**Background**

Hospital groups, schools and transport authorities disinfect rooms at night with hand-carried sprayers. The work is slow, and the staff breathe the agent. These public bodies want a mobile robot that drives itself from room to room and sprays disinfectant as a fine mist. They buy by tender, in batches for many sites, and maintain the robots themselves.

**Goals**

- Carry 16 litres of disinfectant and work 2.5 hours on one charge.
- Release mist on all sides, at least 1.1 m above the floor so that it clears beds and desks. Droplets below 10 µm; output set by hand from 1 to 2.5 litres an hour.
- Travel at 0.7 m/s or more and turn round in an aisle 600 mm wide.
- Stop for people, and before stairs.
- Be filled from a can by one standing person, with the filler no higher than 900 mm.

**Constraints**

- At most 1,400 mm high at work and 900 mm packed for a van. At most 55 kg empty, for a two-person lift.
- With a full tank, climb 1:12 ramps and cross 10 mm door thresholds, on dry floors and on floors wet with disinfectant.
- Charge at the sites' existing docks: three sprung contacts one above the other, 110, 136 and 162 mm above the floor. The outer two supply up to 30 V DC and 6 A; the middle one senses the robot. Parking error is up to 40 mm sideways.
- Emergency stop at least 600 mm above the floor (IEC 60204-1).
- Indoor use. Wetted parts must withstand hydrogen peroxide and hypochlorous acid at working strength.
- 300 robots a year, at a works cost of about EUR 4,000 each.

The designer's answer:

**Six wheels on an uneven floor**

The 600 mm aisle settles the base. A steered axle needs room to swing, so I take a round base, 510 mm over its safety edge, with two driven wheels on its middle line and castors before and behind. It turns within its own outline.

Six wheels don't all touch a real floor. If the driven wheels were rigid, a dip would leave the robot hanging on its castors. So the four castors are fixed to the frame and the driven wheels are sprung, with 10 mm of travel each way. Each wheel has two springs of 4.3 N/mm, fitted 13 mm short of their free length: 2 × 56 N, plus about 33 N for the wheel's own weight, gives 145 N on the floor. The robot weighs 46 kg empty and 62 kg full, or 451 and 608 N. The castors therefore carry 161 N empty and 318 N full. More preload would grip better but take load off the castors, which keep the robot upright.

The 1:12 ramp needs 50 N, and rolling at 2% another 12 N. That is 31 N a wheel, or 2.6 N m at 82.5 mm radius. A 6.5 inch hub motor gives 5 N m rated and 15 N m peak. A geared motor would also do it, but needs its own wheel, bearings and coupling. The hub motor brings tyre, bearings and encoder in one bought unit, which serves the cost aim.

The threshold is harder. Climbing a 10 mm edge square on at a crawl, a 165 mm wheel needs friction of 0.54 (√(82.5² − 72.5²) / 72.5). The torque is at most 231 N × 39 mm = 9.1 N m, within the peak. The two leading castors, 75 mm in diameter, carry about 159 N and need a push of 159 × 25.5 / 27.5 = 147 N, which asks the driven wheels for friction of 0.51. A dry floor gives that; a wet one at 0.4 doesn't. For the driven wheels alone, 0.4 would need a diameter of about 280 mm, and the frame's top plate lies 245 mm above the floor. I keep the small wheel and report the shortfall.

Each motor's axle lies in a milled aluminium carrier that slides on two 12 mm hardened rods with four linear ball bushes. At peak thrust and full bump the worst bush carries about 270 N of its rated 410 N. Rubber rings stop the wheel below and a rubber buffer above. The castor pivots stand 178 mm from the centre; with 59 mm kept free for their swing they reach 237 mm, the inner radius of the safety edge, so the leading ones can't go further out.

**Making the mist**

The battery holds 25.9 V × 30 Ah = 777 Wh. Over 2.5 hours that leaves 310 W for everything. A compressor with air-blast nozzles would take most of it and be noisy, so I use a bought block of six 1.7 MHz ultrasonic discs, 180 W and 3 litres an hour. The capillary-wave formula gives droplets of about 3 µm in water.

The discs want a constant 32 mm of liquid above them, so they can't stand in the main tank. They get a small tray, refilled by a pump. Tray above tank would put 16 kg of liquid lower, but the filler would have to come out through a side wall. I put the tank on top, with its filler in the lid at 731 mm, and hang the tray under it. The price is a high load. The mist then rises through a chimney moulded through the tank.

An 80 mm fan blows into the tray through a collar 68 mm above the liquid. A bent curtain turns the air down over the surface. The mist leaves by a 68 mm tube and four rectangular nozzles. Their clear area, 4 × 33 × 27 = 3,564 mm², exceeds the tube's 3,217 mm², so they don't throttle it. The tube stands in a 60 mm socket with an O-ring: it turns by hand to aim the nozzles, and lifts out for the van.

Tank and tray are HDPE and PP, the plate and curtain between them 316 stainless, tube and nozzles PVC, most seals FKM or EPDM. A drip pan over the deck catches leaks and leads them outside. Its cable hole has a raised collar.

**Seeing, stopping and charging**

The lidar looks out through a 31 mm slot between base and upper unit, which stands on four 16 mm posts. The posts and the cable riser shade part of its view to the sides and rear. Five distance switches look out through the same slot at 45°, three ahead and two behind. The forward spots lie 330 mm or more ahead of the leading castors. From 0.7 m/s at 1.0 m/s² the robot stops in 245 mm, plus 35 mm for a 50 ms delay. Three ultrasonic rangers and a safety edge round the front half guard people.

The stop button sits 660 mm up on the rear wall, and its contacts reach into a niche of the tank. It opens the relay that feeds the drives and the mist unit. For the dock, three nickelled brass strips 122 mm wide take the parking error.

**How it is made at 300 a year**

Injection tools for covers 500 mm across would weigh heavily on 300 robots. The large covers are vacuum-formed ABS, trimmed and routed, which asks for draft, round corners and 3 mm walls. The base cover is split into a front and a rear half that pull off along the driving direction. The tank is rotationally moulded, because chimney, niches and bosses then come in one hollow piece. Plates and brackets are laser-cut, and bent where needed. Only the side screw bosses, 2,400 a year and all alike, earn a small injection mould; the other bosses are printed.

**Putting it together**

Castor shelves, bars and rods go on the bottom plate, then the wheels with their springs. Clamp collars hold the springs, so the top plate goes on and off unloaded. Battery and base board follow, then the safety edge and two skids. The top plate brings lidar and computer. The mist unit is built, wired and leak-tested on a bench, then set on its posts with four screws. Shells, housing, tank cover, lid and head close the robot.

Motor leads hang in loops for the suspension. A braided riser and the floor sensors' loom join base and mist unit, and each base shell has a plug on a service loop. With the covers off, a 100 mm hand hole in the tray's front wall passes the whole disc block.

**Check against the brief**

- Tank: met, 16 litres rated.
- Running time: met on paper, 777 Wh / 260 W = 3.0 h with a new battery. The 2.5 h take 650 Wh, so the battery must be replaced once it holds less than 84% of its capacity. A full tank at 3 litres an hour lasts 5.3 h, so using it up takes more than one charge.
- Output: 0.8 to 3 litres an hour by running the discs in bursts; to be tested, as is droplet size. A plain knob's setting couldn't be read off, so the knob has a line and its plate twelve marks, 0.2 litres an hour apart and longer at 1, 2 and 3. Whether they hold true is part of the test.
- Mist height: met, lowest nozzle edge at 1,225 mm. Spread to all sides, from four nozzles a quarter turn apart: to be tested.
- Speed and turning: met, 0.7 m/s and 510 mm.
- Filler: met, 731 mm.
- Height: met, 1,254 mm at work and 758 mm with the tube out.
- Mass: met by estimate, 46 kg; to be weighed.
- Ramp: climbing met, 2.6 of 5 N m and friction of 0.21. Stopping downhill is met by estimate: the slope adds 0.8 m/s², and the rear castors lift at an estimated 2.1 m/s². Braking at 1.8 would make 2.6, so the robot brakes by 1.0 m/s² at most, from 0.7 m/s: with the slope that makes 1.8, and it takes 245 + 35 mm, inside the 330 mm. That asks the driven wheels for friction of 0.34 ((62 × 1.8 − 12) / 290), not far below a wet floor's 0.4, so braking on a wet ramp has to be tested. Stopping while it backs down is missed: the front castors lift sooner still, and that rate has to be worked out. Parking on a ramp is missed too. There is no parking brake; without power the robot creeps, so it must be parked on the level until its hub motors have spring-applied brakes that hold over 2.1 N m each (25 N × 82.5 mm). The choice of motor, and the brakes' wiring and release, have to be worked out.
- Threshold: dry, to be tested, with little margin; wet, missed. I ask the buyer whether 1:12 wedges, 120 mm long, may be laid at such doors.
- Dock: strip heights met, 110, 136 and 162 mm, and width met, 122 mm for 2 × 40 mm; docking to be tested. Charging isn't shown: seven cells end at 7 × 4.2 = 29.4 V, the dock gives up to 30 V, and the model has no charge regulator. I ask the buyer whether the docks hold 29.4 V; if not, the robot needs a regulator.
- People and stairs: to be tested. The safety edge is too thin to cushion a bump at full speed, so lidar and rangers must slow the robot first.
- Emergency stop height: met, 660 mm. A gentle stop is missed: an emergency stop isn't ramped and can rock the robot. The drives must ramp down before their relay opens and their enable signal drops (stop category 1), which takes a safety timer. Its circuit has to be worked out, with a delay longer than the 0.7 s that braking takes.
- Disinfectants: to be soak-tested.
- Cost: not costed; quotes for 300 a year have to show whether it keeps to EUR 4,000. Formed covers, laser-cut plates and hub motors serve it.

The main weakness is stability. Empty, one side's castors lift at about 161 N × 114 mm = 18 N m, a push of 25 N at the lid. The robot then heels on its springs. At 7.5° (10 / 76) the lower driven wheel has used up its 10 mm of travel and holds the robot, 190 mm from the middle.

Forward and backward, nothing beyond the castors would hold it. So an HDPE skid is screwed under the base's rim at each end, 22 mm above the floor. That clears a 10 mm threshold at the foot of a 1:12 ramp, 10 + 107 / 12 = 19 mm. The skid touches down at 12° (22 / 107). With a full tank the centre of mass lies about 345 mm up and at least 108 mm inside the castors' line, so the robot would topple only at about 17° (108 / 345). The push at the mist head that it withstands is to be tested.

The model below has neither the parking brakes nor the safety timer. Its release waits for both, for the braking rate when backing down a ramp, and for the buyer's answers on wedges and docks.

design.py (build123d, millimetres) builds the pieces and their assembly, and ends with product, the parts list, where each made piece names the folder of its shop programs. Its other words: bodies: what moves as one, the first standing still; joins: how the copies of a body hold; joints: a tree, each at 0 in the pose drawn; stops: copies that meet at the end of a range; rolls: how it runs on the floor; springs: their two ends; order: each copy with the way it comes from, and how far; show: about six seconds of the product at work; along: threaded on before the wire is fixed; carries: the load of its use; yearly: how many are made in a year; spec: the ratings, loads, sizes and flows of such a product; drives: what moves each axis; tools: tool points with their payload; harnesses: wires and cables with their ends, holds and runs, cut to length. Part 1 of 4:

FILE: design.py
"""Atomizing disinfection robot: a round two-wheel chassis that carries a 16 litre ultrasonic fogger. It drives toward -x."""
import math
from functools import cache

from build123d import *


# ---- Outer skin. The six formed covers share one origin, on the floor under the robot's middle.
WALL = 3  # formed ABS
FORM_RUN_OUT = 14  # the forms run on past the trim line
BASE_R = 250
BASE_BOTTOM, BASE_EDGE, BASE_TOP = 40, 238, 249
BASE_CHAMFER, BASE_BLEND = 9, 5
BASE_LIP_R, BASE_LIP_RISE = 225, 2
BASE_SEAM = 0.4
RING_H, RING_T, LOW_RING_Z, HIGH_RING_Z = 10, 5, 87, 330
GROOVE_DRAFT, GROOVE_R = 0.6, 2
RING_LEAD_D, LOW_RING_LEAD_Y = 6, 112
WELL_D = 10
BOSS_D, BOSS_FLOOR, BOSS_DRAFT = 15, 3, 0.6
SIDE_WELL_Y, SIDE_WELL_ZS = 211, (122, 209)
LOW_WELL_Z, NOSE_WELL_Y, CHEEK_WELL_Y = 60, 70, 163
NOSE_SEAT_X, CHEEK_SEAT_X = 226, 171
WEEP_D, WEEP_X, WEEP_Z = 4, -7, 46
RANGER_Z, RANGER_ANGLES = 200, (180, 270, 90)
BEZEL_D, BEZEL_LIP, HORN_D, HORN_FACE = 41, 1.5, 31, 1
BEZEL_BODY, BEZEL_HOLE, BEZEL_SLACK = 34, 37.5, 2  # a side bezel is screwed on after the shells, whose error it takes: 1.75 across and 2 along
BEZEL_DEPTH, BEZEL_BORE, HORN_THROAT, HORN_BACK = 13, 27, -1.5, -11
RANGER_D, RANGER_PITCH, RANGER_L = 12, 1, 36  # M12 x 1 barrel
CONTACT_HALF, CONTACT_H, CONTACT_T, CONTACT_Z, CONTACT_PITCH = 61, 19, 0.8, 136, 26
CONTACT_BEND_R, CONTACT_TAB_X, CONTACT_SLOT = 1, 235, 2
SPADE_W, SPADE_L = 6.3, 9  # DIN 46244 tab 6.3 x 0.8
BUMPER_R, BUMPER_BOTTOM, BUMPER_ANGLE = 255, 31, 178
BUMPER_INNER_R, BUMPER_GAP = 237, 2  # its seat lies outside the screw heads, and the shell's trimmed edge stays clear of it
SKIRT_BOTTOM = 280
SKIRT_DRAFT = 2.7
PAN_RIM_Z, PAN_RIM_R, PAN_FLOOR_R = 337, 232, 218  # underside of the drip pan
PAN_COLLAR_R, PAN_COLLAR_TOP_R, PAN_COLLAR_H = 27, 15, 12
PAN_WEEP_D, PAN_WEEP_WALL, PAN_WEEP_L, PAN_WEEP_ANGLE = 8, 1, 40, 15  # a tube leads spills out past the deck's edge
SHOULDER_BOTTOM, SHOULDER_BAND, SHOULDER_TOP = 335, 7, 432
SHOULDER_LEDGE, SHOULDER_GAP, SHOULDER_MEAN_SLOPE, SHOULDER_TAPER = 3, 1, 24, 0.3
SHOULDER_WELL_X, SHOULDER_WELL_Z, SHOULDER_WELL_L = 136, 388, 17
SCOOP_Z, SCOOP_HALF, SCOOP_ANGLE, SCOOP_R, SCOOP_BLEND = 410, 106, 50, 14, 6
BODY_HALF, BODY_R, BODY_DRAFT = 171, 24, 1.5  # half width at the shoulder's top
BODY_BOTTOM = 376
SEAM_Z, BODY_SEAM, BODY_TOP, BODY_EDGE_R = 535, 0.1, 733, 18
SPIGOT_H, SPIGOT_PLAY, SPIGOT_STEP_R = 16, 1, 2  # it only centres the tank cover
VENT_L, VENT_W, VENT_Z, VENT_PITCH, VENTS = 110, 5, 480, 11, 5  # air inlet in the rear wall
HOOD_W, HOOD_H, HOOD_OUT, HOOD_WALL, HOOD_FLANGE, HOOD_R = 126, 74, 24, 2, 7, 6  # it sheds what runs down that wall, and draws its air from below
WINDOW_W, WINDOW_H, WINDOW_Z = 17, 126, 622
PANE_LAP, PANE_T = 7, 2
PANEL_W, PANEL_H, PANEL_R, PANEL_T, PANEL_Z = 128, 90, 2, 2, 480
MARKS, MARK_R, MARK_L, MARK_W, MARK_DEPTH = 12, 23, 7, 1.2, 0.3  # the scale round the knob: 0.8 to 3 litres an hour by 0.2, longer at 1, 2 and 3
PANEL_HOLE = 15
KNOB_D, KNOB_H, KNOB_EDGE_R, KNOB_GAP = 38, 13, 2, 0.7
KNOB_BORE, KNOB_BORE_L, KNOB_RECESS_D, KNOB_RECESS, KNOB_LINE = 5.8, 10, 14, 2, 1
LID_FRONT, LID_REAR, LID_HALF, LID_R, LID_T, LID_Z = -124, 143, 126, 26, 4, 726
LID_PLAY, RECESS_SLOPE, RECESS_R, RECESS_BLEND = 1.1, 55, 2, 4
LID_SCREW_IN, LID_SCREW_Y = 15, 111
LID_LEDGE, LID_OPENING_R, LID_HOLE_PLAY, LEDGE_GASKET_T = 14, 50, 0.5, 1.5
LID_CLEAR, LEDGE_CLEAR, LID_WASHER_D = 7, 15, 12  # round the lid's screws and their sleeves: 1.5 of float for the tank's size
FOOT_D, FOOT_RIM, FOOT_TOP_D, FOOT_H = 116, 6, 76, 28
FOOT_SPIGOT_D, FOOT_SPIGOT_L, FOOT_BORE, FOOT_SOCKET = 76, 36, 62, 60
FOOT_SCREW_R, FOOT_SCREW_D, FOOT_PILOT, FOOT_PILOT_L = 47, 3.9, 3, 11
ORING_CORD, ORING_GROOVE_D, ORING_GROOVE_W, ORING_Z = 2.5, 72, 3.4, 15  # squeezed 20% on the tube
TUBE_D = 68
TUBE_WALL, TUBE_PLAY, TUBE_LEAD = 2, 0.3, 1
HUB_D, HUB_Z, HUB_H, HUB_CHAMFER, HUB_CROWN, HUB_TOP_D = 93, 1171, 61, 7, 6, 60
HUB_SOCKET, HUB_ROOF, HUB_PORT_R, HUB_PORT_DEPTH, GLUE_GAP = 15, 9, 3.5, 12, 0.1
HEAD_TURN, NOZZLE_RISE, NOZZLE_ROOT_Z = 31, 15, 24
NOZZLE_W, NOZZLE_H, NOZZLE_WALL, NOZZLE_R, NOZZLE_START, NOZZLE_L = 36, 30, 1.5, 2, 33, 138
SLEEVE_L, SLEEVE_GROW, SLEEVE_WALL = 44, 1.5, 1.4

# ---- Threads and holes: ISO 261 coarse pitches, ISO 273 medium clearance
PITCH = {3: 0.5, 4: 0.7, 5: 0.8, 6: 1}
CLEAR = {3: 3.4, 4: 4.5, 5: 5.5, 6: 6.6}
CLINCH_HOLE = 4.2  # for M3 self-clinching nuts
TAP_DEPTH, DRILL_PAST, DRILL_POINT = 15, 4, 118

# ---- Chassis
PLATE_Z, PLATE_T, PLATE_R = 36, 4, 244
TOP_T, TOP_R = 4, 224
DECK_Z, DECK_T, DECK_R = 282, 4, 243
BAR_X, BAR_Y, BAR_T, BAR_W, BAR_HOLES = 92, 198, 12, 40, 22
SLOT_POST_X, SLOT_POST_Y, SLOT_POST_D = 105, 170, 16  # their screws stand clear of the tank: the mist unit lifts off as one
ANGLE_W, ANGLE_FOOT_HOLE = 12, 14  # bent like the nose bracket
NOSE_T, NOSE_WEB, NOSE_ARM, NOSE_FOOT, NOSE_HOLES = 3, 48, 16, 23, 30  # nose bracket
WHEEL_D, WHEEL_W, TRACK = 165, 45, 380  # 6.5 inch hub motor
WHEEL_SLOT_L, WHEEL_SLOT_W = 162, 54
AXLE_D, AXLE_FLAT, AXLE_END, AXLE_COLLAR = 16, 6, 64, 30  # from the wheel's middle
STATOR_R, STATOR_ROOT_R, STATOR_W, SLOTS, MAGNETS, DRUM_R, DRUM_BORE_R = 52, 34, 22, 27, 30, 62, 56
ROD_X, ROD_Y, ROD_D, TRAVEL = 45, 144, 12, 10
ROD_SEAT, ROD_SEAT_PLAY, ROD_SPIGOT_L = 10, 0.02, 3.5  # spigots in reamed holes set the rods' pitch
CARRIER_L, CARRIER_W, CARRIER_R, NOTCH_W, NOTCH_Z, NOTCH_R = 120, 32, 2, 62, 5.5, 6.5
CARRIER_BELOW, CARRIER_ABOVE = 22.5, 57.5  # from the axle
CAP_L, CAP_W, CAP_T, CAP_HOLES_X, CAP_HOLES_Y = 48, 30, 10, 32, 16
BUSH_OD, BUSH_L, BUSH_PLAY, BUSH_CHAMFER = 21, 30, 0.04, 0.4  # linear ball bush LM12UU
COLLAR_D, COLLAR_H, COLLAR_GAP, SEAT_D, SEAT_BORE, SEAT_T = 28, 11, 1.5, 24, 13, 2.5  # the springs' seats: a clamp collar and a washer ISO 7089 M12
SPRING_WIRE, SPRING_OD, SPRING_COILS, SPRING_FREE = 2.2, 18, 14, 103  # 4.3 N/mm, 56 N as fitted: with its own weight a wheel bears 145 N
STOP_RING_D, STOP_RING_BORE, STOP_RING_T = 33, 11.6, 10  # stretched onto the rod
BUFFER_D, BUFFER_H, STOP_POST_D = 15, 15, 16
CASTOR_X, CASTOR_Y, CASTOR_WELL_R = 137, 114, 59  # as far out as they can swivel inside the safety edge
CASTOR_D, CASTOR_W, CASTOR_H, CASTOR_TRAIL = 75, 25, 100, 18
CASTOR_PLATE, CASTOR_HOLES, CASTOR_T, CASTOR_RACE, CASTOR_RACE_H, CASTOR_HUB, CASTOR_AXLE = 60, 48, 2.5, 40, 7, 29, 6
SHELF_T, SHELF_EDGE = 6, [(80, 114), (102, 146), (102, 198), (130, 198), (164, 173), (164, 154), (200, 100), (200, 46), (220, 26)]
SKID_X, SKID_W, SKID_L, SKID_H, SKID_EDGE, SKID_HOLES, SKID_FLOOR, SKID_WELL = 217, 24, 90, 14, 3, 60, 6, 9  # 22 above the floor, clear of a threshold at a ramp's foot
SPACER_D, SPACER_WALL, SHELF_FEET = 16, 4, [(100, 0), (196, 0), (113, -187), (113, 187)]  # the outer feet stand beside the frame bars
BUMPER_LEAD_ANGLE, BUMPER_LEAD_R, BUMPER_NOTCH = 191, 240, 8
RISER, GROMMET_HOLE, GROMMET_BORE, GROMMET_OD, GROMMET_LIP = (-78, 130), 30, 24, 36, 2  # the cables cross the lidar's slot near a post
WASHER_T, PLAIN_WASHER_T, LARGE_WASHER_T = 1.5, 0.8, 1.6  # sealing washers, ISO 7089 M4 and ISO 7093 M6
LIMITER_D, TRAY_LIMITER_D, LIMITER_PLAY = 12, 6, 0.5  # steel sleeves take the screws' force through plastics and foam
SHEET_T, BEND_R = 2, 2  # bent brackets

# ---- Electrics in the base
VOLTS = 25.9  # seven lithium cells in series
BATTERY_X, BATTERY_L, BATTERY_W, BATTERY_H = 144, 136, 176, 112  # behind the rear shell, where its weight eases the leading castors
PAD_L, PAD_W, PAD_T, PAD_FITTED = 110, 150, 6, 4
STRAP_W, STRAP_PLAY, STRAP_FOOT, STRAP_HOLES_X, STRAP_HOLES_Y = 72, 1, 22, 52, 208
STRAP_TAB_W, STRAP_TAB_H = 50, 18
COMPUTER_X, COMPUTER_L, COMPUTER_W, COMPUTER_H, COMPUTER_HOLES_X, COMPUTER_HOLES_Y = 10, 110, 96, 40, 90, 108
DRIVER_L, DRIVER_W, DRIVER_H, DRIVER_HOLES_X, DRIVER_HOLES_Y = 80, 126, 31, 92, 96
# Stairs: five sensors in the skirt's hollow rim look out and down through the lidar's slot. Their spots, 520 from the axis, enclose all six wheels and lie
# 330 or more ahead of the leading castors; from 0.7 m/s a stop takes 280, with 50 ms of delay
EYE_ANGLES, EYE_TILT = (330, 210, 180, 150, 30), 45  # in the order of their loom
EYE_W, EYE_H, EYE_DEPTH, EYE_HOLES, EYE_THREAD, EYE_LEAD = 24, 12, 9, 16, 4, 2
EYE_BEND_R, EYE_FOOT, EYE_FOOT_HOLE, EYE_TAB, EYE_TAB_W, EYE_UP = 221, 18, 11, 18, 26, 12  # their brackets
EYE_NOTCH_R, EYE_NOTCH_W, EYE_LOOM_ANGLE, EYE_LOOM_R = 219, 50, 102, 232  # in the deck's edge
RANGER_NUT, RANGER_BRACKET_W, RANGER_BRACKET_FOOT, RANGER_BRACKET_HOLES = 4, 32, 30, 18  # the side rangers hang on the frame
FLANGE_T = 2  # mounting flanges of bought units
BOARD_T, STANDOFF_H = 1.6, 10
BASE_BOARD_AT, BASE_BOARD_SIZE = (-146, 0), (104, 170)
BASE_BOARD_HOLES = [(x, y) for x in (-47, 47) for y in (-80, 14, 80)]
LIDAR_X, LIDAR_Z, LIDAR_D, LIDAR_BASE_H, LIDAR_H, LIDAR_HOLES, LIDAR_WELL = -165, 231, 76, 20, 41, 42, 80
CRADLE_W, CRADLE_HALF, CRADLE_FOOT, CRADLE_HOLES_X, CRADLE_HOLES_Y = 70, 42, 22, 50, 114
SWITCH_Z = 390  # on the shoulder's right slope, where neither a wall nor a spill from the lid reaches the rocker
SWITCH_HOLE, SWITCH_BEZEL, SWITCH_LIP, SWITCH_PANEL_MAX, SWITCH_DEPTH = 20, 23, 2, 4, 14
SWITCH_BALL, SWITCH_TIP, SWITCH_PITCH, SWITCH_TAB, SWITCH_TAB_T, SWITCH_TAB_L = 16.6, 10, 7, 4.8, 0.8, 8
SWITCH_TABS = [(0, -SWITCH_PITCH / 2), (0, SWITCH_PITCH / 2)]
MOUNT_W, MOUNT_H = 19, 5  # cable tie mounts

# ---- Mist unit
POST_W, POST_Y, TANK_PLATE_Z, TANK_PLATE_T = 16, 141, 497, 4
HOUSING_STANDOFF = 20
TANK_HALF, TANK_R, TANK_EDGE_R, TANK_H, TANK_WALL = 156, 26, 10, 213, 4  # 16 litres rated, 17 to the brim
BEAD_R, BEAD_DEPTH, BEAD_AT = 12, 4, 68
NICHE_R, NICHE_EDGE_R, STOP_NICHE_W, STOP_NICHE_DEPTH, STOP_NICHE_H = 5, 6, 100, 50, 98  # room for the stop button and its plug
GAUGE_NICHE_W, GAUGE_NICHE_DEPTH = 36, 16
GAUGE_Z, GAUGE_L, GAUGE_D, GAUGE_BORE, GAUGE_OUT, GAUGE_FLOAT_L = 540, 160, 12, 9, 11, 24  # the float shows in the window from 4 to 16 litres
GAUGE_SPIGOT, GAUGE_HOLE, GAUGE_SEAL_D = 8, 12, 16
CHIMNEY_D, CHIMNEY_FOOT_D, CHIMNEY_EDGE_R, MIST_HOLE = 84, 64, 6, 62
FILLER_AT, FILLER_D, FILLER_ROOM, STRAINER_RIM, STRAINER_H = (78, 64), 62, 74, 55, 45  # the strainer's rim passes the thread's crests at 56.75
NECK_D, NECK_H, NECK_BORE, NECK_FLANGE, NECK_SHOULDER, NECK_THREAD, NECK_PITCH = 66, 10, 50, 72, 1, 60, 3
FILLER_CAP_D, FILLER_CAP_T, FILLER_CAP_L, FILLER_GRIP, BREATHER_D = 68, 3, 7.5, 8, 2
INSERT_X, INSERT_Y, INSERT_D, INSERT_L, INSERT_POCKET = 108, 122, 7, 8, 10
INSERT_SLOT = 4  # radial slots take 1.2% of error in the tank's size
LID_BOSS_R, LID_BOSS_EDGE_R, LID_BOSS_ROOT_R, LID_INSERT_D = 12, 5, 2, 5  # four bosses on the tank carry tank cover, lid and mast
PORT_Y, FEED_X, DRAIN_X, PORT_ROOM, WELD_TAIL_D, WELD_TAIL_FLANGE = -134, -45, 45, 24, 8, 16
PORT_D, PORT_HOLE, LEVEL_D, LEVEL_FLANGE, LEVEL_H = 10, 10.2, 23, 28, 18  # M10 x 1 bulkheads, and the level sensor under the tank
GEL_T, GEL_FITTED = 3, 2  # the level sensor's soft face, squeezed by a third under the tank's floor
PORT_THREAD, BARB_D, BARB_L, BARB_BORE, PORT_NUT_AF, PORT_NUT_H = 12, 4.5, 10, 3, 14, 4
GASKET_D, GASKET_BORE = 98, 86  # soft foam ring, 14 N as squeezed
LID_GASKET_BORE, LID_GASKET_W, LID_GASKET_T = 102, 8, 12  # squeezed by a third, with 2 mm to spare for the tank's height
TRAY_FRONT, TRAY_STEP, TRAY_REAR, TRAY_HALF, TRAY_R, TRAY_FLOOR_R = -122, 38, 138, 78, 20, 6  # inside
TRAY_DEPTH, BAY_DEPTH, TRAY_DRAFT, TRAY_WALL, TRAY_FLANGE, TRAY_SCREW_OUT = 150, 36, 3, 2.5, 18, 10
BATH, BATH_MOST = 64, 92  # depth of liquid: at work, with 88 of room for the fountains, and where the upper float cuts off the valve
WEIR_R, WEIR_TOP_R, WEIR_H, WEIR_EDGE_R, WEIR_HOLE = 38, 36, 18, 3, 62  # a collar round the fan's opening, 68 above the liquid
TRAY_GASKET_T, TRAY_GASKET_FITTED = 4, 2.5
HATCH_DEPTH, HATCH_BORE, HATCH_HOLE, HATCH_FLANGE = 78, 100, 105, 116  # a hand hole in the tray's front wall, which the atomizer passes
HATCH_THREAD, HATCH_PITCH, HATCH_L, HATCH_WALL, HATCH_CAP_D, HATCH_CAP_L = 110, 4, 16, 3, 118, 12
TRAY_FEED_AT, TRAY_FLOAT_AT, GLAND_X, GLAND_DEPTH, GLAND_D, GLAND_H = (-92, -44), (-42, -46), -90, 28, 12, 21
ATOMIZER_AT, ATOMIZER_L, ATOMIZER_W, ATOMIZER_H, ATOMIZER_HOLES, ATOMIZER_CABLE = (-48, 14), 104, 72, 32, 70, 5.5
FAN_X, FAN_S, FAN_T, FAN_HOLES, FAN_BORE, FAN_HUB, FAN_FLANGE, FAN_SCREW_D = 86, 80, 25, 71.5, 76, 35, 4, 4.8  # 80 mm fan
BAFFLE_X, BAFFLE_W, BAFFLE_T, BAFFLE_L, BAFFLE_ANGLE, BAFFLE_FOOT, BAFFLE_HOLES = 38, 146, 1.5, 62, 62, 20, 60
STAND_X, STAND_Y, STAND_W = 5, 102, 160  # pump and mist board hang from the tank plate, high above the pan
PUMP_STAND_H, PUMP_STAND_FOOT, STAND_HOLES, BOARD_STAND_H, BOARD_STAND_FOOT = 182, 20, 146, 162, 42
CONVERTER_Y, CONVERTER_L, CONVERTER_W, CONVERTER_H, CONVERTER_HOLES = 130, 100, 50, 28, 112
MIST_BOARD_Z, MIST_BOARD_SIZE = 385, (140, 90)
MIST_BOARD_HOLES = [(x, y) for x in (-65, 65) for y in (-40, 40)]
PUMP_X, PUMP_Z, PUMP_D, PUMP_H, PUMP_MOTOR_D, PUMP_MOTOR_L, PUMP_HOLES, PUMP_PORTS = 52, 350, 40, 22, 28, 44, 52, 18
PUMP_HOLE, GLAND_HOLE, GLAND_SEAL, FAN_SCREW_HOLE = 29, 12.2, 0.3, 5
VALVE_Z, VALVE_W, VALVE_H, VALVE_HOLES, VALVE_COIL, HOSE_OUT = 408, 20, 30, 18, 28, 14
DRAIN_Z, DRAIN_L, DRAIN_ACCESS_W, DRAIN_ACCESS_H = 310, 20, 70, 40  # the coupling stands in a notch of the skirt
POT_D, POT_DEPTH, POT_BUSH, POT_BUSH_L, POT_SHAFT, POT_L, POT_TAB, POT_REACH = 16.5, 8.5, 7, 7, 6, 15, 7.8, 17.5
POT_HOLE, POT_TAB_HOLE = 7.3, 3
STOP_Y, STOP_Z = -36, 660  # on the rear wall; its niche opens into the bead that its wires run down
STOP_D, STOP_HOLE, STOP_COLLAR, STOP_HEAD, STOP_RISE, STOP_DEEP, STOP_BLOCK, STOP_TRAVEL = 22, 22.3, 29.5, 40, 39, 47, 38, 5  # IEC 60947-5-1

# ---- Sizes that follow
FLOOR = PLATE_Z + PLATE_T
TOP_Z = BASE_TOP - TOP_T
FRAME_H = TOP_Z - FLOOR
DECK_TOP = DECK_Z + DECK_T
PAN_TOP = DECK_TOP + WALL
AXLE_Z = WHEEL_D / 2
SPRING_Z = AXLE_Z + CARRIER_ABOVE + SEAT_T
COLLAR_Z = TOP_Z - COLLAR_GAP - COLLAR_H
SPRING_FITTED = COLLAR_Z - SPRING_Z
BUFFER_TOP = AXLE_Z + AXLE_FLAT + CAP_T + TRAVEL + BUFFER_H
STOP_POST_L = TOP_Z - BUFFER_TOP
SLOT_POST_L = DECK_Z - BASE_TOP
SPACER_L = CASTOR_H - FLOOR
SHELF_TOP = CASTOR_H + SHELF_T
STRAP_H = BATTERY_H + PAD_FITTED + SHEET_T
STRAP_HALF = BATTERY_W / 2 + STRAP_PLAY
STRAP_TAB_X = BATTERY_L / 2 + STRAP_PLAY
CRADLE_H = TOP_Z - LIDAR_Z + SHEET_T
RANGER_BRACKET_Y = BASE_R + HORN_BACK - BEZEL_SLACK - RANGER_NUT - SHEET_T
RANGER_BRACKET_H = TOP_Z - RANGER_Z + RANGER_D
NOSE_DROP = SHELF_TOP - LOW_WELL_Z
POST_Z = PAN_TOP + WASHER_T
POST_L = TANK_PLATE_Z - POST_Z
TANK_PLATE_TOP = TANK_PLATE_Z + TANK_PLATE_T
TANK_Z = TANK_PLATE_TOP + PAD_FITTED
TANK_TOP = TANK_Z + TANK_H
TRAY_Z = TANK_PLATE_Z - TRAY_GASKET_FITTED
TRAY_FLOOR = TRAY_Z - TRAY_DEPTH
FAN_Z = TRAY_Z - BAY_DEPTH - TRAY_WALL
TAIL = PORT_THREAD + BARB_L
LEDGE_Z = LID_Z - SPIGOT_PLAY
LID_TOP = LID_Z + LID_T
TUBE_Z = LID_TOP + FOOT_H - FOOT_SOCKET
TUBE_L = HUB_Z + HUB_SOCKET - TUBE_Z
LID_BOSS_H = LEDGE_Z - WALL - TANK_TOP
CONTACT_ZS = [CONTACT_Z + k * CONTACT_PITCH for k in (-1, 0, 1)]

UP, DOWN, FRONT, REAR, LEFT, RIGHT = (0, 0, 1), (0, 0, -1), (-1, 0, 0), (1, 0, 0), (0, -1, 0), (0, 1, 0)
SIDES = (-1, 1)
STANDING = (Align.CENTER, Align.CENTER, Align.MIN)
HANGING = (Align.CENTER, Align.CENTER, Align.MAX)


def tan(degrees):
    return math.tan(math.radians(degrees))


def polar(r, degrees):
    return r * math.cos(math.radians(degrees)), r * math.sin(math.radians(degrees))


def grid(dx, dy, at=(0, 0)):
    """Four points dx by dy apart: the left pair, then the right."""
    return [(at[0] + sx * dx / 2, at[1] + sy * dy / 2) for sy in SIDES for sx in SIDES]


def shifted(points, by):
    return [(x + by[0], y + by[1]) for x, y in points]


def facing(at, way, x=None):
    """A place whose z points that way; its x is level unless given."""
    x = x or ((1, 0, 0) if abs(Vector(way).normalized().Z) > 0.99 else Vector(UP).cross(Vector(way)))
    return Plane(origin=at, x_dir=x, z_dir=way).location


def on(points, z, way=UP):
    return [facing((x, y, z), way) for x, y in points]


def body_half(z):
    return BODY_HALF - (z - SHOULDER_TOP) * tan(BODY_DRAFT)


def body_wall(way, across, z):
    """A place on one of the body's four leaning walls."""
    half = body_half(z)
    return facing((way[0] * half or across, way[1] * half or across, z), (way[0], way[1], tan(BODY_DRAFT)))


def routed(place):
    """The plane of a cut in that wall: it is routed while the cover lies on the wall opposite."""
    return Plane(place * Rot(2 * BODY_DRAFT, 0, 0))


def skirt_inner_r(z):
    return BASE_R - WALL - (z - (SKIRT_BOTTOM + HIGH_RING_Z - RING_H) / 2) * tan(SKIRT_DRAFT)


# ---- Hole patterns, shared by the pieces and their screws
RODS = grid(2 * ROD_X, 2 * ROD_Y)
BAR_INNER = grid(2 * BAR_X, 2 * BAR_Y - BAR_HOLES)
BAR_OUTER = grid(2 * BAR_X, 2 * BAR_Y + BAR_HOLES)
STOP_POSTS = [(0, s * ROD_Y) for s in SIDES]
SLOT_POSTS = grid(2 * SLOT_POST_X, 2 * SLOT_POST_Y)
TANK_POSTS = grid(2 * SHOULDER_WELL_X, 2 * POST_Y)
CASTORS = grid(2 * CASTOR_X, 2 * CASTOR_Y)
SPACERS = [(s * x, y) for s in SIDES for x, y in SHELF_FEET]
SKIDS = [(s * SKID_X, 0) for s in SIDES]
SKID_SCREWS = grid(2 * SKID_X, SKID_HOLES)
NOSE_SEATS = [(-NOSE_SEAT_X, s * NOSE_WELL_Y) for s in SIDES]
NOSE_SCREWS = [(ANGLE_FOOT_HOLE - NOSE_SEAT_X, s * NOSE_HOLES / 2) for s in SIDES]
ANGLE_SEATS = [(-CHEEK_SEAT_X, s * CHEEK_WELL_Y) for s in SIDES]
ANGLE_SCREWS = shifted(ANGLE_SEATS, (ANGLE_FOOT_HOLE, 0))
SIDE_WELLS = [(s * SIDE_WELL_Y, z) for s in SIDES for z in SIDE_WELL_ZS]
LOW_WELLS = [(y, LOW_WELL_Z) for _, y in NOSE_SEATS + ANGLE_SEATS]
CONTACT_SLOTS = [(s * (CONTACT_HALF - CONTACT_T / 2), z) for s in SIDES for z in CONTACT_ZS]
CAP_SCREWS = grid(CAP_HOLES_X, CAP_HOLES_Y)
STRAP_SCREWS = grid(STRAP_HOLES_X, STRAP_HOLES_Y, (BATTERY_X, 0))
COMPUTER_SCREWS = grid(COMPUTER_HOLES_X, COMPUTER_HOLES_Y, (COMPUTER_X, 0))
DRIVER_SCREWS = grid(DRIVER_HOLES_X, DRIVER_HOLES_Y)
BASE_BOARD_POSTS = shifted(BASE_BOARD_HOLES, BASE_BOARD_AT)
CASTOR_SCREWS = [p for at in sorted(CASTORS) for p in grid(CASTOR_HOLES, CASTOR_HOLES, at)]
SHELF_TAPS = {3: [(-x, -y) for x, y in BASE_BOARD_POSTS], 4: STRAP_SCREWS + [(-x, -y) for x, y in NOSE_SCREWS + ANGLE_SCREWS],  # one shelf serves front and rear
              6: SHELF_FEET + [p for p in CASTOR_SCREWS if p[0] > 0]}
LIDAR_SCREWS = grid(LIDAR_HOLES, LIDAR_HOLES)
CRADLE_SCREWS = grid(CRADLE_HOLES_X, CRADLE_HOLES_Y, (LIDAR_X, 0))
RANGER_BRACKET_FEET = [(s * RANGER_BRACKET_HOLES / 2, 8 - RANGER_BRACKET_FOOT) for s in SIDES]  # on the hangers, from their walls
PUMP_STAND_FEET = [(s * STAND_HOLES / 2, 8 - PUMP_STAND_FOOT) for s in SIDES]
BOARD_STAND_FEET = [(s * CONVERTER_HOLES / 2, STAND_Y - CONVERTER_Y) for s in SIDES]
BRACKET_SCREWS = [(x, s * (RANGER_BRACKET_Y + y)) for s in SIDES for x, y in RANGER_BRACKET_FEET]
STAND_SCREWS = shifted(PUMP_STAND_FEET, (STAND_X, -STAND_Y))
PAN_HOLES = TANK_POSTS + SLOT_POSTS
PUMP_SCREWS = [(PUMP_X, PUMP_Z + s * PUMP_HOLES / 2) for s in SIDES]
VALVE_SCREWS = [(FEED_X, VALVE_Z + s * VALVE_HOLES / 2) for s in SIDES]
INSERTS = grid(2 * INSERT_X, 2 * INSERT_Y)
TANK_PORTS = [(FEED_X, PORT_Y), (DRAIN_X, PORT_Y), (0, PORT_Y)]  # feed, drain, level sensor
TRAY_SCREWS = [(TRAY_FRONT + TRAY_R / 2 + k * (TRAY_REAR - TRAY_FRONT - TRAY_R) / 3, s * (TRAY_HALF + TRAY_SCREW_OUT)) for s in SIDES for k in (1, 2, 3)]
TRAY_SCREWS += [(TRAY_FRONT - TRAY_SCREW_OUT, s * (HATCH_FLANGE / 2 + TRAY_SCREW_OUT)) for s in SIDES] + [(TRAY_REAR + TRAY_SCREW_OUT, 0)]
FAN_SCREWS = grid(FAN_HOLES, FAN_HOLES, (FAN_X, 0))
ATOMIZER_SCREWS = [(ATOMIZER_AT[0] + s * ATOMIZER_HOLES / 2, ATOMIZER_AT[1]) for s in SIDES]
BAFFLE_SCREWS = [(BAFFLE_X + BAFFLE_FOOT - 7, s * BAFFLE_HOLES / 2) for s in SIDES]
CONVERTER_SCREWS = [(STAND_X + x, CONVERTER_Y) for x, _ in BOARD_STAND_FEET]
PUMP_STAND_HOLES = {d: shifted(points, (-STAND_X, -TANK_PLATE_Z)) for d, points in ((PUMP_HOLE, [(PUMP_X, PUMP_Z)]), (CLINCH_HOLE, PUMP_SCREWS), (CLEAR[3], VALVE_SCREWS))}
BOARD_STAND_HOLES = {CLINCH_HOLE: shifted(MIST_BOARD_HOLES, (0, MIST_BOARD_Z - TANK_PLATE_Z))}
RANGER_BRACKET_HOLE = {RANGER_D + 1: [(0, RANGER_Z - TOP_Z)]}
LID_SCREWS = [(x, s * LID_SCREW_Y) for s in SIDES for x in (LID_FRONT + LID_SCREW_IN, LID_REAR - LID_SCREW_IN)]
FOOT_SCREWS = [polar(FOOT_SCREW_R, 90 * k) for k in range(4)]
EYE_SCREWS = [(s * EYE_HOLES / 2, 0) for s in SIDES]
EYE_FEET = [(-EYE_FOOT_HOLE, s * EYE_HOLES / 2) for s in SIDES]  # on the bracket, from its bend
EYE_BRACKETS_AT = [Rot(0, 0, a) * Pos(EYE_BEND_R, 0, DECK_Z - SHEET_T) for a in EYE_ANGLES]
EYE_BRACKET_SCREWS = [tuple((at * Pos(*foot)).position)[:2] for at in EYE_BRACKETS_AT for foot in EYE_FEET]

# ---- Places on slanted walls
SHOULDER_RISE = SHOULDER_TOP - SHOULDER_BOTTOM - SHOULDER_BAND
SHOULDER_RUN = BASE_R - SHOULDER_TAPER - BODY_HALF - SHOULDER_LEDGE
SWITCH_AT = facing((0, BODY_HALF + SHOULDER_LEDGE + (SHOULDER_TOP - SWITCH_Z) * SHOULDER_RUN / SHOULDER_RISE, SWITCH_Z), (0, SHOULDER_RISE, SHOULDER_RUN))
STOP_AT = body_wall(REAR, STOP_Y, STOP_Z)
PANEL_AT = body_wall(FRONT, 0, PANEL_Z)
POT_AT = PANEL_AT * Pos(0, 0, -WALL)
WINDOW_AT = body_wall(FRONT, 0, WINDOW_Z)
VENT_AT = body_wall(REAR, 0, VENT_Z)
EYE_SEAT = Pos(0, 0, SHEET_T + BEND_R) * Rot(0, -EYE_TILT, 0) * facing((EYE_UP, 0, -SHEET_T - BEND_R), DOWN, LEFT)  # on the bracket
SHOULDER_SEATS = [facing((x, math.copysign(body_half(SHOULDER_WELL_Z - BOSS_D / 2), y), SHOULDER_WELL_Z), (0, y, 0)) for x, y in TANK_POSTS]
RANGERS_AT = [facing((*polar(BASE_R, a), RANGER_Z), (*polar(1, a), 0)) for a in RANGER_ANGLES]
WEEPS_AT = [facing((WEEP_X, s * BASE_R, WEEP_Z), (0, s, 0)) for s in SIDES]
HIGH_RING_LEAD_AT = facing((0, BASE_R, HIGH_RING_Z), RIGHT)
PAN_LEAN = (PAN_RIM_R - PAN_FLOOR_R) / (PAN_RIM_Z - DECK_TOP)
DRAIN_AT = facing((PAN_FLOOR_R + (DRAIN_Z - DECK_TOP) * PAN_LEAN, 0, DRAIN_Z), (1, 0, -PAN_LEAN))
PAN_WEEP_AT = facing((*polar(BASE_R + 1, PAN_WEEP_ANGLE), PAN_TOP + PAN_WEEP_D / 2 - PAN_WEEP_WALL), (*polar(1, PAN_WEEP_ANGLE), 0))
GLAND_AT = facing((GLAND_X, TRAY_HALF + TRAY_WALL - GLAND_DEPTH * tan(TRAY_DRAFT), -GLAND_DEPTH), (0, 1, -tan(TRAY_DRAFT)))  # on the tray
HATCH_AT = facing((TRAY_FRONT - TRAY_WALL + HATCH_DEPTH * tan(TRAY_DRAFT), 0, -HATCH_DEPTH), (-1, 0, -tan(TRAY_DRAFT)))  # on the tray
GAUGE_PORTS_AT = [facing((GAUGE_NICHE_DEPTH - TANK_HALF, 0, GAUGE_Z - TANK_Z + z), FRONT) for z in (0, GAUGE_L)]  # on the tank
NOZZLE_AXES = [facing((0, 0, NOZZLE_ROOT_Z), (*polar(1, 90 * k), tan(NOZZLE_RISE))) for k in range(4)]  # on the hub


# ---- Sketches and features that many pieces use
def outline(corners, plane=Plane.XZ):
    """A sketch through corners (u, v), or (u, v, radius) where they are rounded."""
    with BuildSketch(plane) as sketch:
        with BuildLine():
            Polyline([c[:2] for c in corners], close=True)
        make_face()
        for u, v, *radius in corners:
            if radius:
                fillet(sketch.vertices().sort_by_distance((u, v, 0))[0], radius[0])
    return sketch.sketch


def turned(corners):
    """A solid of revolution about z from its half section (radius, z)."""
    with BuildPart() as part:
        revolve(outline(corners), Axis.Z)
    return part.part


def ring(outer, inner, height):
    with BuildPart() as part:
        with BuildSketch():
            Circle(outer / 2)
            Circle(inner / 2, mode=Mode.SUBTRACT)
        extrude(amount=height)
    return part.part


def circles(points, d):
    """Holes in the sketch at hand."""
    with Locations(*points):
        Circle(d / 2, mode=Mode.SUBTRACT)


def pierce(places, d, reach=2 * WALL):
    """Holes in the part at hand, reaching to both sides of each place."""
    with Locations(*places):
        Cylinder(d / 2, 2 * reach, mode=Mode.SUBTRACT)


@cache
def tapped_hole(d):
    core, deep = (d - PITCH[d]) / 2, TAP_DEPTH + DRILL_PAST
    return turned([(0, 0), (d / 2, 0), (d / 2, -TAP_DEPTH), (core, -TAP_DEPTH), (core, -deep), (0, -deep - core / tan(DRILL_POINT / 2))])


def tap(places, d):
    """Blind tapped holes in the part at hand."""
    hole = tapped_hole(d)
    with Locations(*places):
        add(hole, mode=Mode.SUBTRACT)


def hexagon(af, z):
    with BuildSketch(Plane.XY.offset(z)) as sketch:
        RegularPolygon(af / 2, 6, major_radius=False)
    return sketch.sketch


def hat_section(half, height, foot):
    """A bent hat across y: inside half width, outside height, feet from the legs' inside."""
    t, r, big = SHEET_T, BEND_R, BEND_R + SHEET_T
    side = [(half, height - t, r), (half, 0, big), (half + foot, 0), (half + foot, t), (half + t, t, r), (half + t, height, big)]
    return outline(side + [(-c[0], *c[1:]) for c in reversed(side)], Plane.YZ)


def hanger(width, height, foot, feet, holes):
    """A bent angle under z = 0: its foot reaches toward -y, its wall begins at y = 0. holes: diameter -> points (x, z) in the wall."""
    t = SHEET_T
    with BuildPart() as part:
        extrude(outline([(-foot, 0), (t, 0, BEND_R + t), (t, -height), (0, -height), (0, -t, BEND_R), (-foot, -t)], Plane.YZ), amount=width / 2, both=True)
        pierce(on(feet, 0), CLEAR[4])
        for d, points in holes.items():
            pierce([facing((x, 0, z), LEFT) for x, z in points], d)
    return part.part


def lid_opening(z=0):
    with BuildSketch(Plane.XY.offset(z)) as sketch:
        with Locations(((LID_FRONT + LID_REAR) / 2, 0)):
            RectangleRounded(LID_REAR - LID_FRONT - 2 * LID_LEDGE, 2 * (LID_HALF - LID_LEDGE), LID_OPENING_R)
    return sketch.sketch


def lid_outline(grow, z=0, rear=None):
    rear, half = rear or LID_REAR + grow, LID_HALF + grow
    back_r = 10 if grow else 3
    return outline([(LID_FRONT - grow, -half, LID_R + grow), (rear, -half, back_r), (rear, half, back_r), (LID_FRONT - grow, half, LID_R + grow)], Plane.XY.offset(z))


# ---- The skin: each form is the outer solid, or with a wall the room inside it
@cache
def base_form(wall=0):
    low, high, groove_r = LOW_RING_Z - RING_H / 2, LOW_RING_Z + RING_H / 2, BASE_R - RING_T
    flare, past_axis = 60, -10  # the waste above and below the shell slopes away, to ease the draw
    below, above = BASE_BOTTOM - FORM_RUN_OUT, BASE_TOP + 2 * BASE_LIP_RISE
    with BuildPart() as form:
        with BuildSketch(Plane.XZ):
            add(outline([(past_axis, below - flare), (BASE_R - flare, below - flare), (BASE_R, below, 20),
                         (BASE_R, low - GROOVE_DRAFT), (groove_r, low, GROOVE_R), (groove_r, high, GROOVE_R), (BASE_R, high + GROOVE_DRAFT),
                         (BASE_R, BASE_EDGE, BASE_BLEND), (BASE_R - BASE_CHAMFER, BASE_TOP, BASE_BLEND),
                         (2 * BASE_LIP_R - BASE_R + BASE_CHAMFER, above), (BASE_LIP_R - 1.5 * flare, above + flare), (past_axis, above + flare)], Plane.XY))
            if wall:
                offset(amount=-wall)
            split(bisect_by=Plane.YZ)
        revolve(axis=Axis.Z)
        if wall:
            fillet(form.edges().filter_by(Plane.XY).filter_by(GeomType.CIRCLE).filter_by(lambda e: abs(e.radius - BASE_R + wall) < 0.01)
                   .filter_by_position(Axis.Z, low - RING_H, high + RING_H), GROOVE_R)
    return form.part.rotate(Axis.Z, 90)


@cache
def skirt_form(grow=0):
    """The room under the skirt and its drip pan; grown by the wall, their outside."""
    low, step, spigot_r, past_axis = SKIRT_BOTTOM - FORM_RUN_OUT, HIGH_RING_Z - RING_H / 2 - WALL, BASE_R - RING_T - WALL, -10
    with BuildPart() as form:
        with BuildSketch(Plane.XZ):
            add(outline([(past_axis, low), (skirt_inner_r(low), low), (skirt_inner_r(step), step), (spigot_r, step),
                         (spigot_r - (PAN_RIM_Z - step) * tan(1), PAN_RIM_Z, 3), (PAN_RIM_R, PAN_RIM_Z, 4), (PAN_FLOOR_R, DECK_TOP, 8), (past_axis, DECK_TOP)], Plane.XY))
            if grow:
                offset(amount=grow)
            split(bisect_by=Plane.YZ)
        revolve(axis=Axis.Z)
        with Locations((*RISER, DECK_TOP)):  # a collar keeps spilt liquid from the cables' hole
            Cone(PAN_COLLAR_R + grow * math.sqrt(2), PAN_COLLAR_TOP_R + grow * tan(22.5), PAN_COLLAR_H + grow, align=STANDING)
    return form.part


@cache
def shoulder_form(wall=0):
    inward, lower = polar(wall, SHOULDER_MEAN_SLOPE)
    half = BODY_HALF + SHOULDER_LEDGE - inward
    bands = ((SHOULDER_BOTTOM - FORM_RUN_OUT, BASE_R + 2 * SHOULDER_TAPER), (SHOULDER_BOTTOM + SHOULDER_BAND, BASE_R - SHOULDER_TAPER))
    with BuildPart() as form:
        for z, r in bands:  # each circle starts where a side of the square does
            with BuildSketch(Plane((0, 0, z - lower), (half, BODY_HALF - BODY_R, 0), UP)):
                Circle(r - inward)
        with BuildSketch(Plane.XY.offset(SHOULDER_TOP - lower)):
            RectangleRounded(2 * half, 2 * half, BODY_R + SHOULDER_LEDGE - inward)
        loft(ruled=True)
        if wall:
            split(bisect_by=Plane.XY.offset(SHOULDER_TOP - wall), keep=Keep.BOTTOM)
        foot, z, rise = SCOOP_HALF + wall * tan(SCOOP_ANGLE / 2), SCOOP_Z - wall, 2 * (SHOULDER_TOP - SCOOP_Z)
        mouth = foot + rise / tan(SCOOP_ANGLE)
        scoop = outline([(-foot, z, SCOOP_R + wall), (foot, z, SCOOP_R + wall), (mouth, z + rise), (-mouth, z + rise)], Plane.YZ.offset(-BASE_R))
        extrude(scoop, amount=BASE_R - BODY_HALF + 2 * FORM_RUN_OUT + wall, dir=REAR, mode=Mode.SUBTRACT)
        brim = form.edges().filter_by(lambda e: e.bounding_box().max.X < -BODY_HALF and z - 0.01 < e.bounding_box().min.Z < SHOULDER_TOP - wall - 1)
        fillet(brim, SCOOP_BLEND - wall)
    return form.part


def body_block(low, high, inset):
    with BuildPart() as block:
        for z in (low, high):
            with BuildSketch(Plane.XY.offset(z)):
                RectangleRounded(2 * (body_half(z) - inset), 2 * (body_half(z) - inset), BODY_R - inset)
        loft()
    return block.part


@cache
def housing_form(wall=0):
    step = SEAM_Z - wall
    with BuildPart() as form:
        add(body_block(BODY_BOTTOM - FORM_RUN_OUT, step, wall))
        if not wall:
            fillet(form.edges().group_by(Axis.Z)[-1], SPIGOT_STEP_R)
        add(body_block(step - SPIGOT_H, step + SPIGOT_H + FORM_RUN_OUT, wall + WALL + SPIGOT_PLAY))
        if wall:
            ledge = form.faces().filter_by(Axis.Z).sort_by(Axis.Z)[1]
            fillet(ledge.inner_wires()[0].edges(), wall)
        fillet(form.edges().group_by(Axis.Z)[-1], FORM_RUN_OUT - 1 - wall)
    return form.part


@cache
def cover_form(wall=0):
    grow, rise = LID_PLAY + wall * tan(RECESS_SLOPE / 2), BODY_TOP - LEDGE_Z + 1
    with BuildPart() as form:
        add(body_block(SEAM_Z - FORM_RUN_OUT, BODY_TOP - wall, wall))
        fillet(form.edges().group_by(Axis.Z)[-1], BODY_EDGE_R - wall)
        recess = [lid_outline(grow, LEDGE_Z - wall, BASE_R), lid_outline(grow + rise / tan(RECESS_SLOPE), LEDGE_Z - wall + rise, BASE_R)]
        with BuildPart(mode=Mode.PRIVATE) as bed:  # the lid's recess runs out at the rear
            loft(recess)
            fillet(bed.edges().group_by(Axis.Z)[0], RECESS_R + wall)
        add(bed.part, mode=Mode.SUBTRACT)
        fillet(form.edges(Select.NEW), RECESS_BLEND - wall)
    return form.part


@cache
def tray_form(grow=0):
    """The room in the atomizing tray, a deep well and a shallow air bay with its weir; grown by the wall, its outside."""
    with BuildPart() as form:
        for rear, depth in ((TRAY_STEP, TRAY_DEPTH), (TRAY_REAR, BAY_DEPTH)):
            with BuildPart() as pocket:
                with BuildSketch():
                    with Locations(((TRAY_FRONT + rear) / 2, 0)):
                        RectangleRounded(rear - TRAY_FRONT + 2 * grow, 2 * (TRAY_HALF + grow), TRAY_R + grow)
                extrude(amount=-depth - grow, taper=TRAY_DRAFT)
                fillet(pocket.edges().group_by(Axis.Z)[0], TRAY_FLOOR_R + grow)
        floor, foot_r = -BAY_DEPTH - grow, WEIR_R + WEIR_EDGE_R
        weir = turned([(0, floor - 1), (foot_r, floor - 1), (foot_r, floor), (WEIR_R - grow, floor, WEIR_EDGE_R / 2 + grow),
                       (WEIR_TOP_R - grow, floor + WEIR_H, WEIR_EDGE_R - grow), (0, floor + WEIR_H)])
        with Locations((FAN_X, 0)):
            add(weir, mode=Mode.SUBTRACT)
    return form.part


# ---- Covers
def base_half(side):
    with BuildPart() as shell:
        add(base_form())
        add(base_form(WALL), mode=Mode.SUBTRACT)
        with BuildSketch(Plane.XY.offset(BASE_BOTTOM)):
            with Locations((side * (BASE_R + BASE_SEAM / 2), 0)):
                Rectangle(2 * BASE_R, 3 * BASE_R)
            Circle(BASE_LIP_R, mode=Mode.SUBTRACT)
        extrude(amount=BASE_TOP, mode=Mode.INTERSECT)
        pierce(RANGERS_AT[1:], BEZEL_HOLE)
        with BuildSketch(Plane.YZ):
            with Locations(*SIDE_WELLS):
                Circle(WELL_D / 2)
            with Locations((-side * LOW_RING_LEAD_Y, LOW_RING_Z)):
                Circle(RING_LEAD_D / 2)
        extrude(amount=side * BASE_R, mode=Mode.SUBTRACT)
    return shell.part


def make_front_shell():
    with BuildPart() as shell:
        add(base_half(-1))
        pierce(RANGERS_AT[:1], BEZEL_BODY + 2 * GLUE_GAP)
        with BuildSketch(Plane.YZ):
            with Locations(*LOW_WELLS):
                Circle(WELL_D / 2)
            with Locations(*CONTACT_SLOTS):
                SlotCenterToCenter(CONTACT_H, CONTACT_SLOT, rotation=90)
        extrude(amount=-BASE_R, mode=Mode.SUBTRACT)
        pierce(WEEPS_AT, WEEP_D)
    return shell.part


def make_rear_shell():
    return base_half(1)


def screw_boss(seat, room):
    """A cup behind a screw well: it stands on its seat and ends on the cover's inside.

    It is bonded with gap-filling methacrylate while a jig pin through the well holds it on its seat.
    """
    length = 50
    draft = length * tan(BOSS_DRAFT)
    with BuildPart() as boss:
        revolve(outline([(CLEAR[4] / 2, 0), (BOSS_D / 2 - draft, 0), (BOSS_D / 2, length), (WELL_D / 2, length),
                         (WELL_D / 2 - draft, BOSS_FLOOR), (CLEAR[4] / 2, BOSS_FLOOR)]), Axis.Z)
        add(seat.inverse() * room, mode=Mode.INTERSECT)
    return boss.part


def base_seat(x, y, z):
    return facing((x, y, z), (x, 0, 0), (0, y, 0))


def make_side_boss():
    return screw_boss(SIDE_SEATS[-1], base_form(WALL))


def make_nose_boss():
    return screw_boss(base_seat(NOSE_SEAT_X, NOSE_WELL_Y, LOW_WELL_Z), base_form(WALL))


def make_cheek_boss():
    return screw_boss(base_seat(CHEEK_SEAT_X, CHEEK_WELL_Y, LOW_WELL_Z), base_form(WALL))

def make_shoulder_boss():
    """The oblong cup behind one of the shoulder's screw wells."""
    with BuildPart() as boss:
        with BuildSketch():
            SlotCenterToCenter(SHOULDER_WELL_L - WELL_D, BOSS_D)
            circles([(0, 0)], CLEAR[4])
        extrude(amount=SHOULDER_RUN)
        with BuildSketch(Plane.XY.offset(BOSS_FLOOR)):
            SlotOverall(SHOULDER_WELL_L, WELL_D)
        extrude(amount=SHOULDER_RUN, mode=Mode.SUBTRACT)
        add(SHOULDER_SEATS[0].inverse() * shoulder_form(WALL), mode=Mode.INTERSECT)
    return boss.part


def make_mirrored_shoulder_boss():
    with BuildPart() as boss:
        add(make_shoulder_boss())
        mirror(about=Plane.YZ, mode=Mode.REPLACE)
    return boss.part


def make_skirt():
    with BuildPart() as skirt:
        add(skirt_form(WALL))
        add(skirt_form(), mode=Mode.SUBTRACT)
        split(bisect_by=Plane.XY.offset(SKIRT_BOTTOM))
        pierce(on(PAN_HOLES, PAN_TOP), LIMITER_D + LIMITER_PLAY)
        pierce(on([RISER], PAN_TOP + PAN_COLLAR_H), GROMMET_BORE)
        pierce([PAN_WEEP_AT], PAN_WEEP_D + 2 * GLUE_GAP, PAN_WEEP_L)
        pierce([DRAIN_AT], PORT_HOLE)
        with Locations((BASE_R, 0, SKIRT_BOTTOM)):
            Box(4 * RING_T, DRAIN_ACCESS_W, 2 * DRAIN_ACCESS_H, mode=Mode.SUBTRACT)
        pierce([HIGH_RING_LEAD_AT], RING_LEAD_D, BASE_R - PAN_FLOOR_R)
    return skirt.part


@cache
def shoulder_skin(mode):
    """The formed shoulder with its opening for the housing, or what lies within that opening."""
    with BuildPart() as skin:
        add(shoulder_form())
        add(shoulder_form(WALL), mode=Mode.SUBTRACT)
        with BuildSketch(Plane.XY.offset(SCOOP_Z - WALL - 1)):
            RectangleRounded(2 * (BODY_HALF + SHOULDER_GAP), 2 * (BODY_HALF + SHOULDER_GAP), BODY_R + SHOULDER_GAP)
        extrude(amount=SHOULDER_RISE, mode=mode)
    return skin.part


def make_shoulder():
    with BuildPart() as shoulder:
        add(shoulder_skin(Mode.SUBTRACT))
        split(bisect_by=Plane.XY.offset(SHOULDER_BOTTOM))
        with BuildSketch(*[Plane(seat) for seat in SHOULDER_SEATS]):
            SlotOverall(SHOULDER_WELL_L, WELL_D)
        extrude(amount=SHOULDER_RUN / 2, mode=Mode.SUBTRACT)
        pierce([SWITCH_AT], SWITCH_HOLE)
    return shoulder.part


def make_shoulder_seal():
    """Sealant fills the gap between shoulder and housing, so what runs down the walls stays outside."""
    with BuildPart() as bead:
        add(shoulder_skin(Mode.INTERSECT))
        add(housing_form(), mode=Mode.SUBTRACT)
    return bead.part


def make_vent_hood():
    """It lies on the wall at z = 0, with +y up: a sloping roof, two cheeks and a bonding flange, open below."""
    low, eave = -HOOD_H / 2, HOOD_H / 2 - HOOD_OUT
    with BuildPart() as hood:
        with BuildSketch():
            half, top = HOOD_W / 2 + HOOD_FLANGE, HOOD_H / 2 + HOOD_FLANGE
            add(outline([(-half, low), (half, low), (half, top, HOOD_R), (-half, top, HOOD_R)], Plane.XY))
        extrude(amount=HOOD_WALL)
        for wall, mode in ((0, Mode.ADD), (HOOD_WALL, Mode.SUBTRACT)):
            roof = [(low, 0), (HOOD_H / 2 - wall * math.sqrt(2), 0), (eave - wall * tan(22.5), HOOD_OUT - wall, HOOD_R - wall), (low, HOOD_OUT - wall)]
            extrude(outline(roof, Plane.YZ), amount=HOOD_W / 2 - wall, both=True, mode=mode)
    return hood.part


def spigot_outline():
    half = body_half(SEAM_Z + SPIGOT_H + 1) - WALL - SPIGOT_PLAY
    with BuildSketch() as sketch:
        RectangleRounded(2 * half, 2 * half, BODY_R - WALL - SPIGOT_PLAY)
    return sketch.sketch


def make_housing():
    with BuildPart() as housing:
        add(housing_form())
        add(housing_form(WALL), mode=Mode.SUBTRACT)
        split(bisect_by=Plane.XY.offset(BODY_BOTTOM))
        split(bisect_by=Plane.XY.offset(SEAM_Z + SPIGOT_H), keep=Keep.BOTTOM)
        with BuildSketch(Plane.XY.offset(SEAM_Z)):  # the spigot is routed to size
            Circle(BASE_R)
            add(spigot_outline(), mode=Mode.SUBTRACT)
        extrude(amount=2 * SPIGOT_H, mode=Mode.SUBTRACT)
        pierce(SHOULDER_SEATS, CLEAR[4])
        pierce([PANEL_AT], POT_HOLE)
        pierce([PANEL_AT * Pos(POT_TAB, 0)], POT_TAB_HOLE)
        with BuildSketch(routed(VENT_AT)):
            with GridLocations(0, VENT_PITCH, 1, VENTS):
                SlotOverall(VENT_L, VENT_W)
        extrude(amount=3 * WALL, both=True, mode=Mode.SUBTRACT)
    return housing.part


def make_tank_cover():
    with BuildPart() as cover:
        add(cover_form())
        add(cover_form(WALL), mode=Mode.SUBTRACT)
        split(bisect_by=Plane.XY.offset(SEAM_Z + BODY_SEAM))
        extrude(lid_opening(LEDGE_Z), amount=2 * WALL, both=True, mode=Mode.SUBTRACT)
        pierce(on(LID_SCREWS, LEDGE_Z), LEDGE_CLEAR)
        with BuildSketch(routed(WINDOW_AT)):
            SlotOverall(WINDOW_H, WINDOW_W, rotation=90)
        extrude(amount=3 * WALL, both=True, mode=Mode.SUBTRACT)
        pierce([STOP_AT], STOP_HOLE)
    return cover.part


# ---- Fittings that show
def make_level_window():
    with BuildPart() as pane:
        with BuildSketch():
            SlotOverall(WINDOW_H + 2 * PANE_LAP, WINDOW_W + 2 * PANE_LAP, rotation=90)
        extrude(amount=PANE_T)
    return pane.part


def make_control_plate():
    with BuildPart() as plate:
        with BuildSketch():
            RectangleRounded(PANEL_W, PANEL_H, PANEL_R)
            circles([(0, 0)], PANEL_HOLE)
        extrude(amount=PANEL_T)
        for k in range(MARKS):  # clockwise over the knob's 300 degrees
            with Locations(Rot(0, 0, 150 - 300 * k / (MARKS - 1)) * Pos(0, MARK_R, PANEL_T)):
                Box(MARK_W, MARK_L if k % 5 == 1 else MARK_L / 2, MARK_DEPTH, align=(Align.CENTER, Align.MIN, Align.MAX), mode=Mode.SUBTRACT)
    return plate.part


def make_knob():
    with BuildPart() as knob:
        Cylinder(KNOB_D / 2, KNOB_H, align=STANDING)
        fillet(knob.edges().sort_by(Axis.Z)[-1], KNOB_EDGE_R)
        with Locations((0, KNOB_D / 2, KNOB_H)):  # its line points up at half range
            Box(MARK_W, KNOB_D / 2, KNOB_LINE, align=HANGING, mode=Mode.SUBTRACT)
        Cylinder(KNOB_RECESS_D / 2, KNOB_RECESS, align=STANDING, mode=Mode.SUBTRACT)
        Cylinder(KNOB_BORE / 2, KNOB_BORE_L, align=STANDING, mode=Mode.SUBTRACT)  # the split shaft's splines bite here
    return knob.part


def make_lid():
    """It carries the mast, and is screwed through sleeves to the tank's bosses; the tank cover's ledge is held between the two."""
    with BuildPart() as lid:
        with BuildSketch():
            add(lid_outline(0))
            circles([(0, 0)], FOOT_SPIGOT_D + LID_HOLE_PLAY)
            circles([FILLER_AT], FILLER_ROOM)
            circles(FOOT_SCREWS, CLEAR[4])
            circles(LID_SCREWS, LID_CLEAR)
        extrude(amount=LID_T)
    return lid.part


def make_tube_foot():
    socket, r = (TUBE_D + TUBE_PLAY) / 2, FOOT_PILOT / 2
    pilot = turned([(0, 0), (r, 0), (r, FOOT_PILOT_L), (0, FOOT_PILOT_L + r / tan(DRILL_POINT / 2))])
    with BuildPart() as foot:
        revolve(outline([(FOOT_BORE / 2, -FOOT_SPIGOT_L), (FOOT_SPIGOT_D / 2 - 1, -FOOT_SPIGOT_L), (FOOT_SPIGOT_D / 2, 1 - FOOT_SPIGOT_L), (FOOT_SPIGOT_D / 2, 0),
                         (FOOT_D / 2, 0), (FOOT_D / 2, FOOT_RIM), (FOOT_TOP_D / 2, FOOT_H), (socket + 0.5, FOOT_H), (socket, FOOT_H - 0.5),
                         (socket, FOOT_H - FOOT_SOCKET), (FOOT_BORE / 2, FOOT_H - FOOT_SOCKET)]), Axis.Z)
        pierce([(0, 0, ORING_Z)], ORING_GROOVE_D, ORING_GROOVE_W / 2)
        with Locations(*FOOT_SCREWS):
            add(pilot, mode=Mode.SUBTRACT)
    return foot.part


def make_mist_tube():
    r = TUBE_D / 2
    return turned([(r - TUBE_WALL, 0), (r - TUBE_LEAD, 0), (r, TUBE_LEAD), (r, TUBE_L), (r - TUBE_WALL, TUBE_L)])


def nozzle_section(grow, *planes, r=None):
    with BuildSketch(*planes) as sketch:
        RectangleRounded(NOZZLE_W + 2 * grow, NOZZLE_H + 2 * grow, r or NOZZLE_R + grow)
    return sketch.sketch


def make_head_hub():
    """A crowned cup on the tube's end, with four rising pockets for the nozzles."""
    r, bore, socket = HUB_D / 2, TUBE_D / 2 - TUBE_WALL, TUBE_D / 2 + GLUE_GAP
    floors = [Plane(axis).offset(NOZZLE_START) for axis in NOZZLE_AXES]
    with BuildPart() as hub:
        revolve(outline([(socket + 0.5, 0), (r - HUB_CHAMFER, 0), (r, HUB_CHAMFER), (r, HUB_H - HUB_CROWN), (HUB_TOP_D / 2, HUB_H), (0, HUB_H),
                         (0, HUB_H - HUB_ROOF), (bore, HUB_H - HUB_ROOF), (bore, HUB_SOCKET), (socket, HUB_SOCKET), (socket, 0.5)]), Axis.Z)
        extrude(nozzle_section(SLEEVE_GROW + GLUE_GAP, *floors), amount=r, mode=Mode.SUBTRACT)
        extrude(nozzle_section(-NOZZLE_WALL, *floors, r=HUB_PORT_R), amount=-HUB_PORT_DEPTH, mode=Mode.SUBTRACT)
    return hub.part


def box_tube(grow, wall, length):
    with BuildPart() as tube:
        extrude(nozzle_section(grow), amount=length)
        extrude(nozzle_section(grow - wall), amount=length, mode=Mode.SUBTRACT)
    return tube.part


def make_nozzle_sleeve():
    return box_tube(SLEEVE_GROW, SLEEVE_WALL, SLEEVE_L)


def make_nozzle():
    return box_tube(0, NOZZLE_WALL, NOZZLE_L)
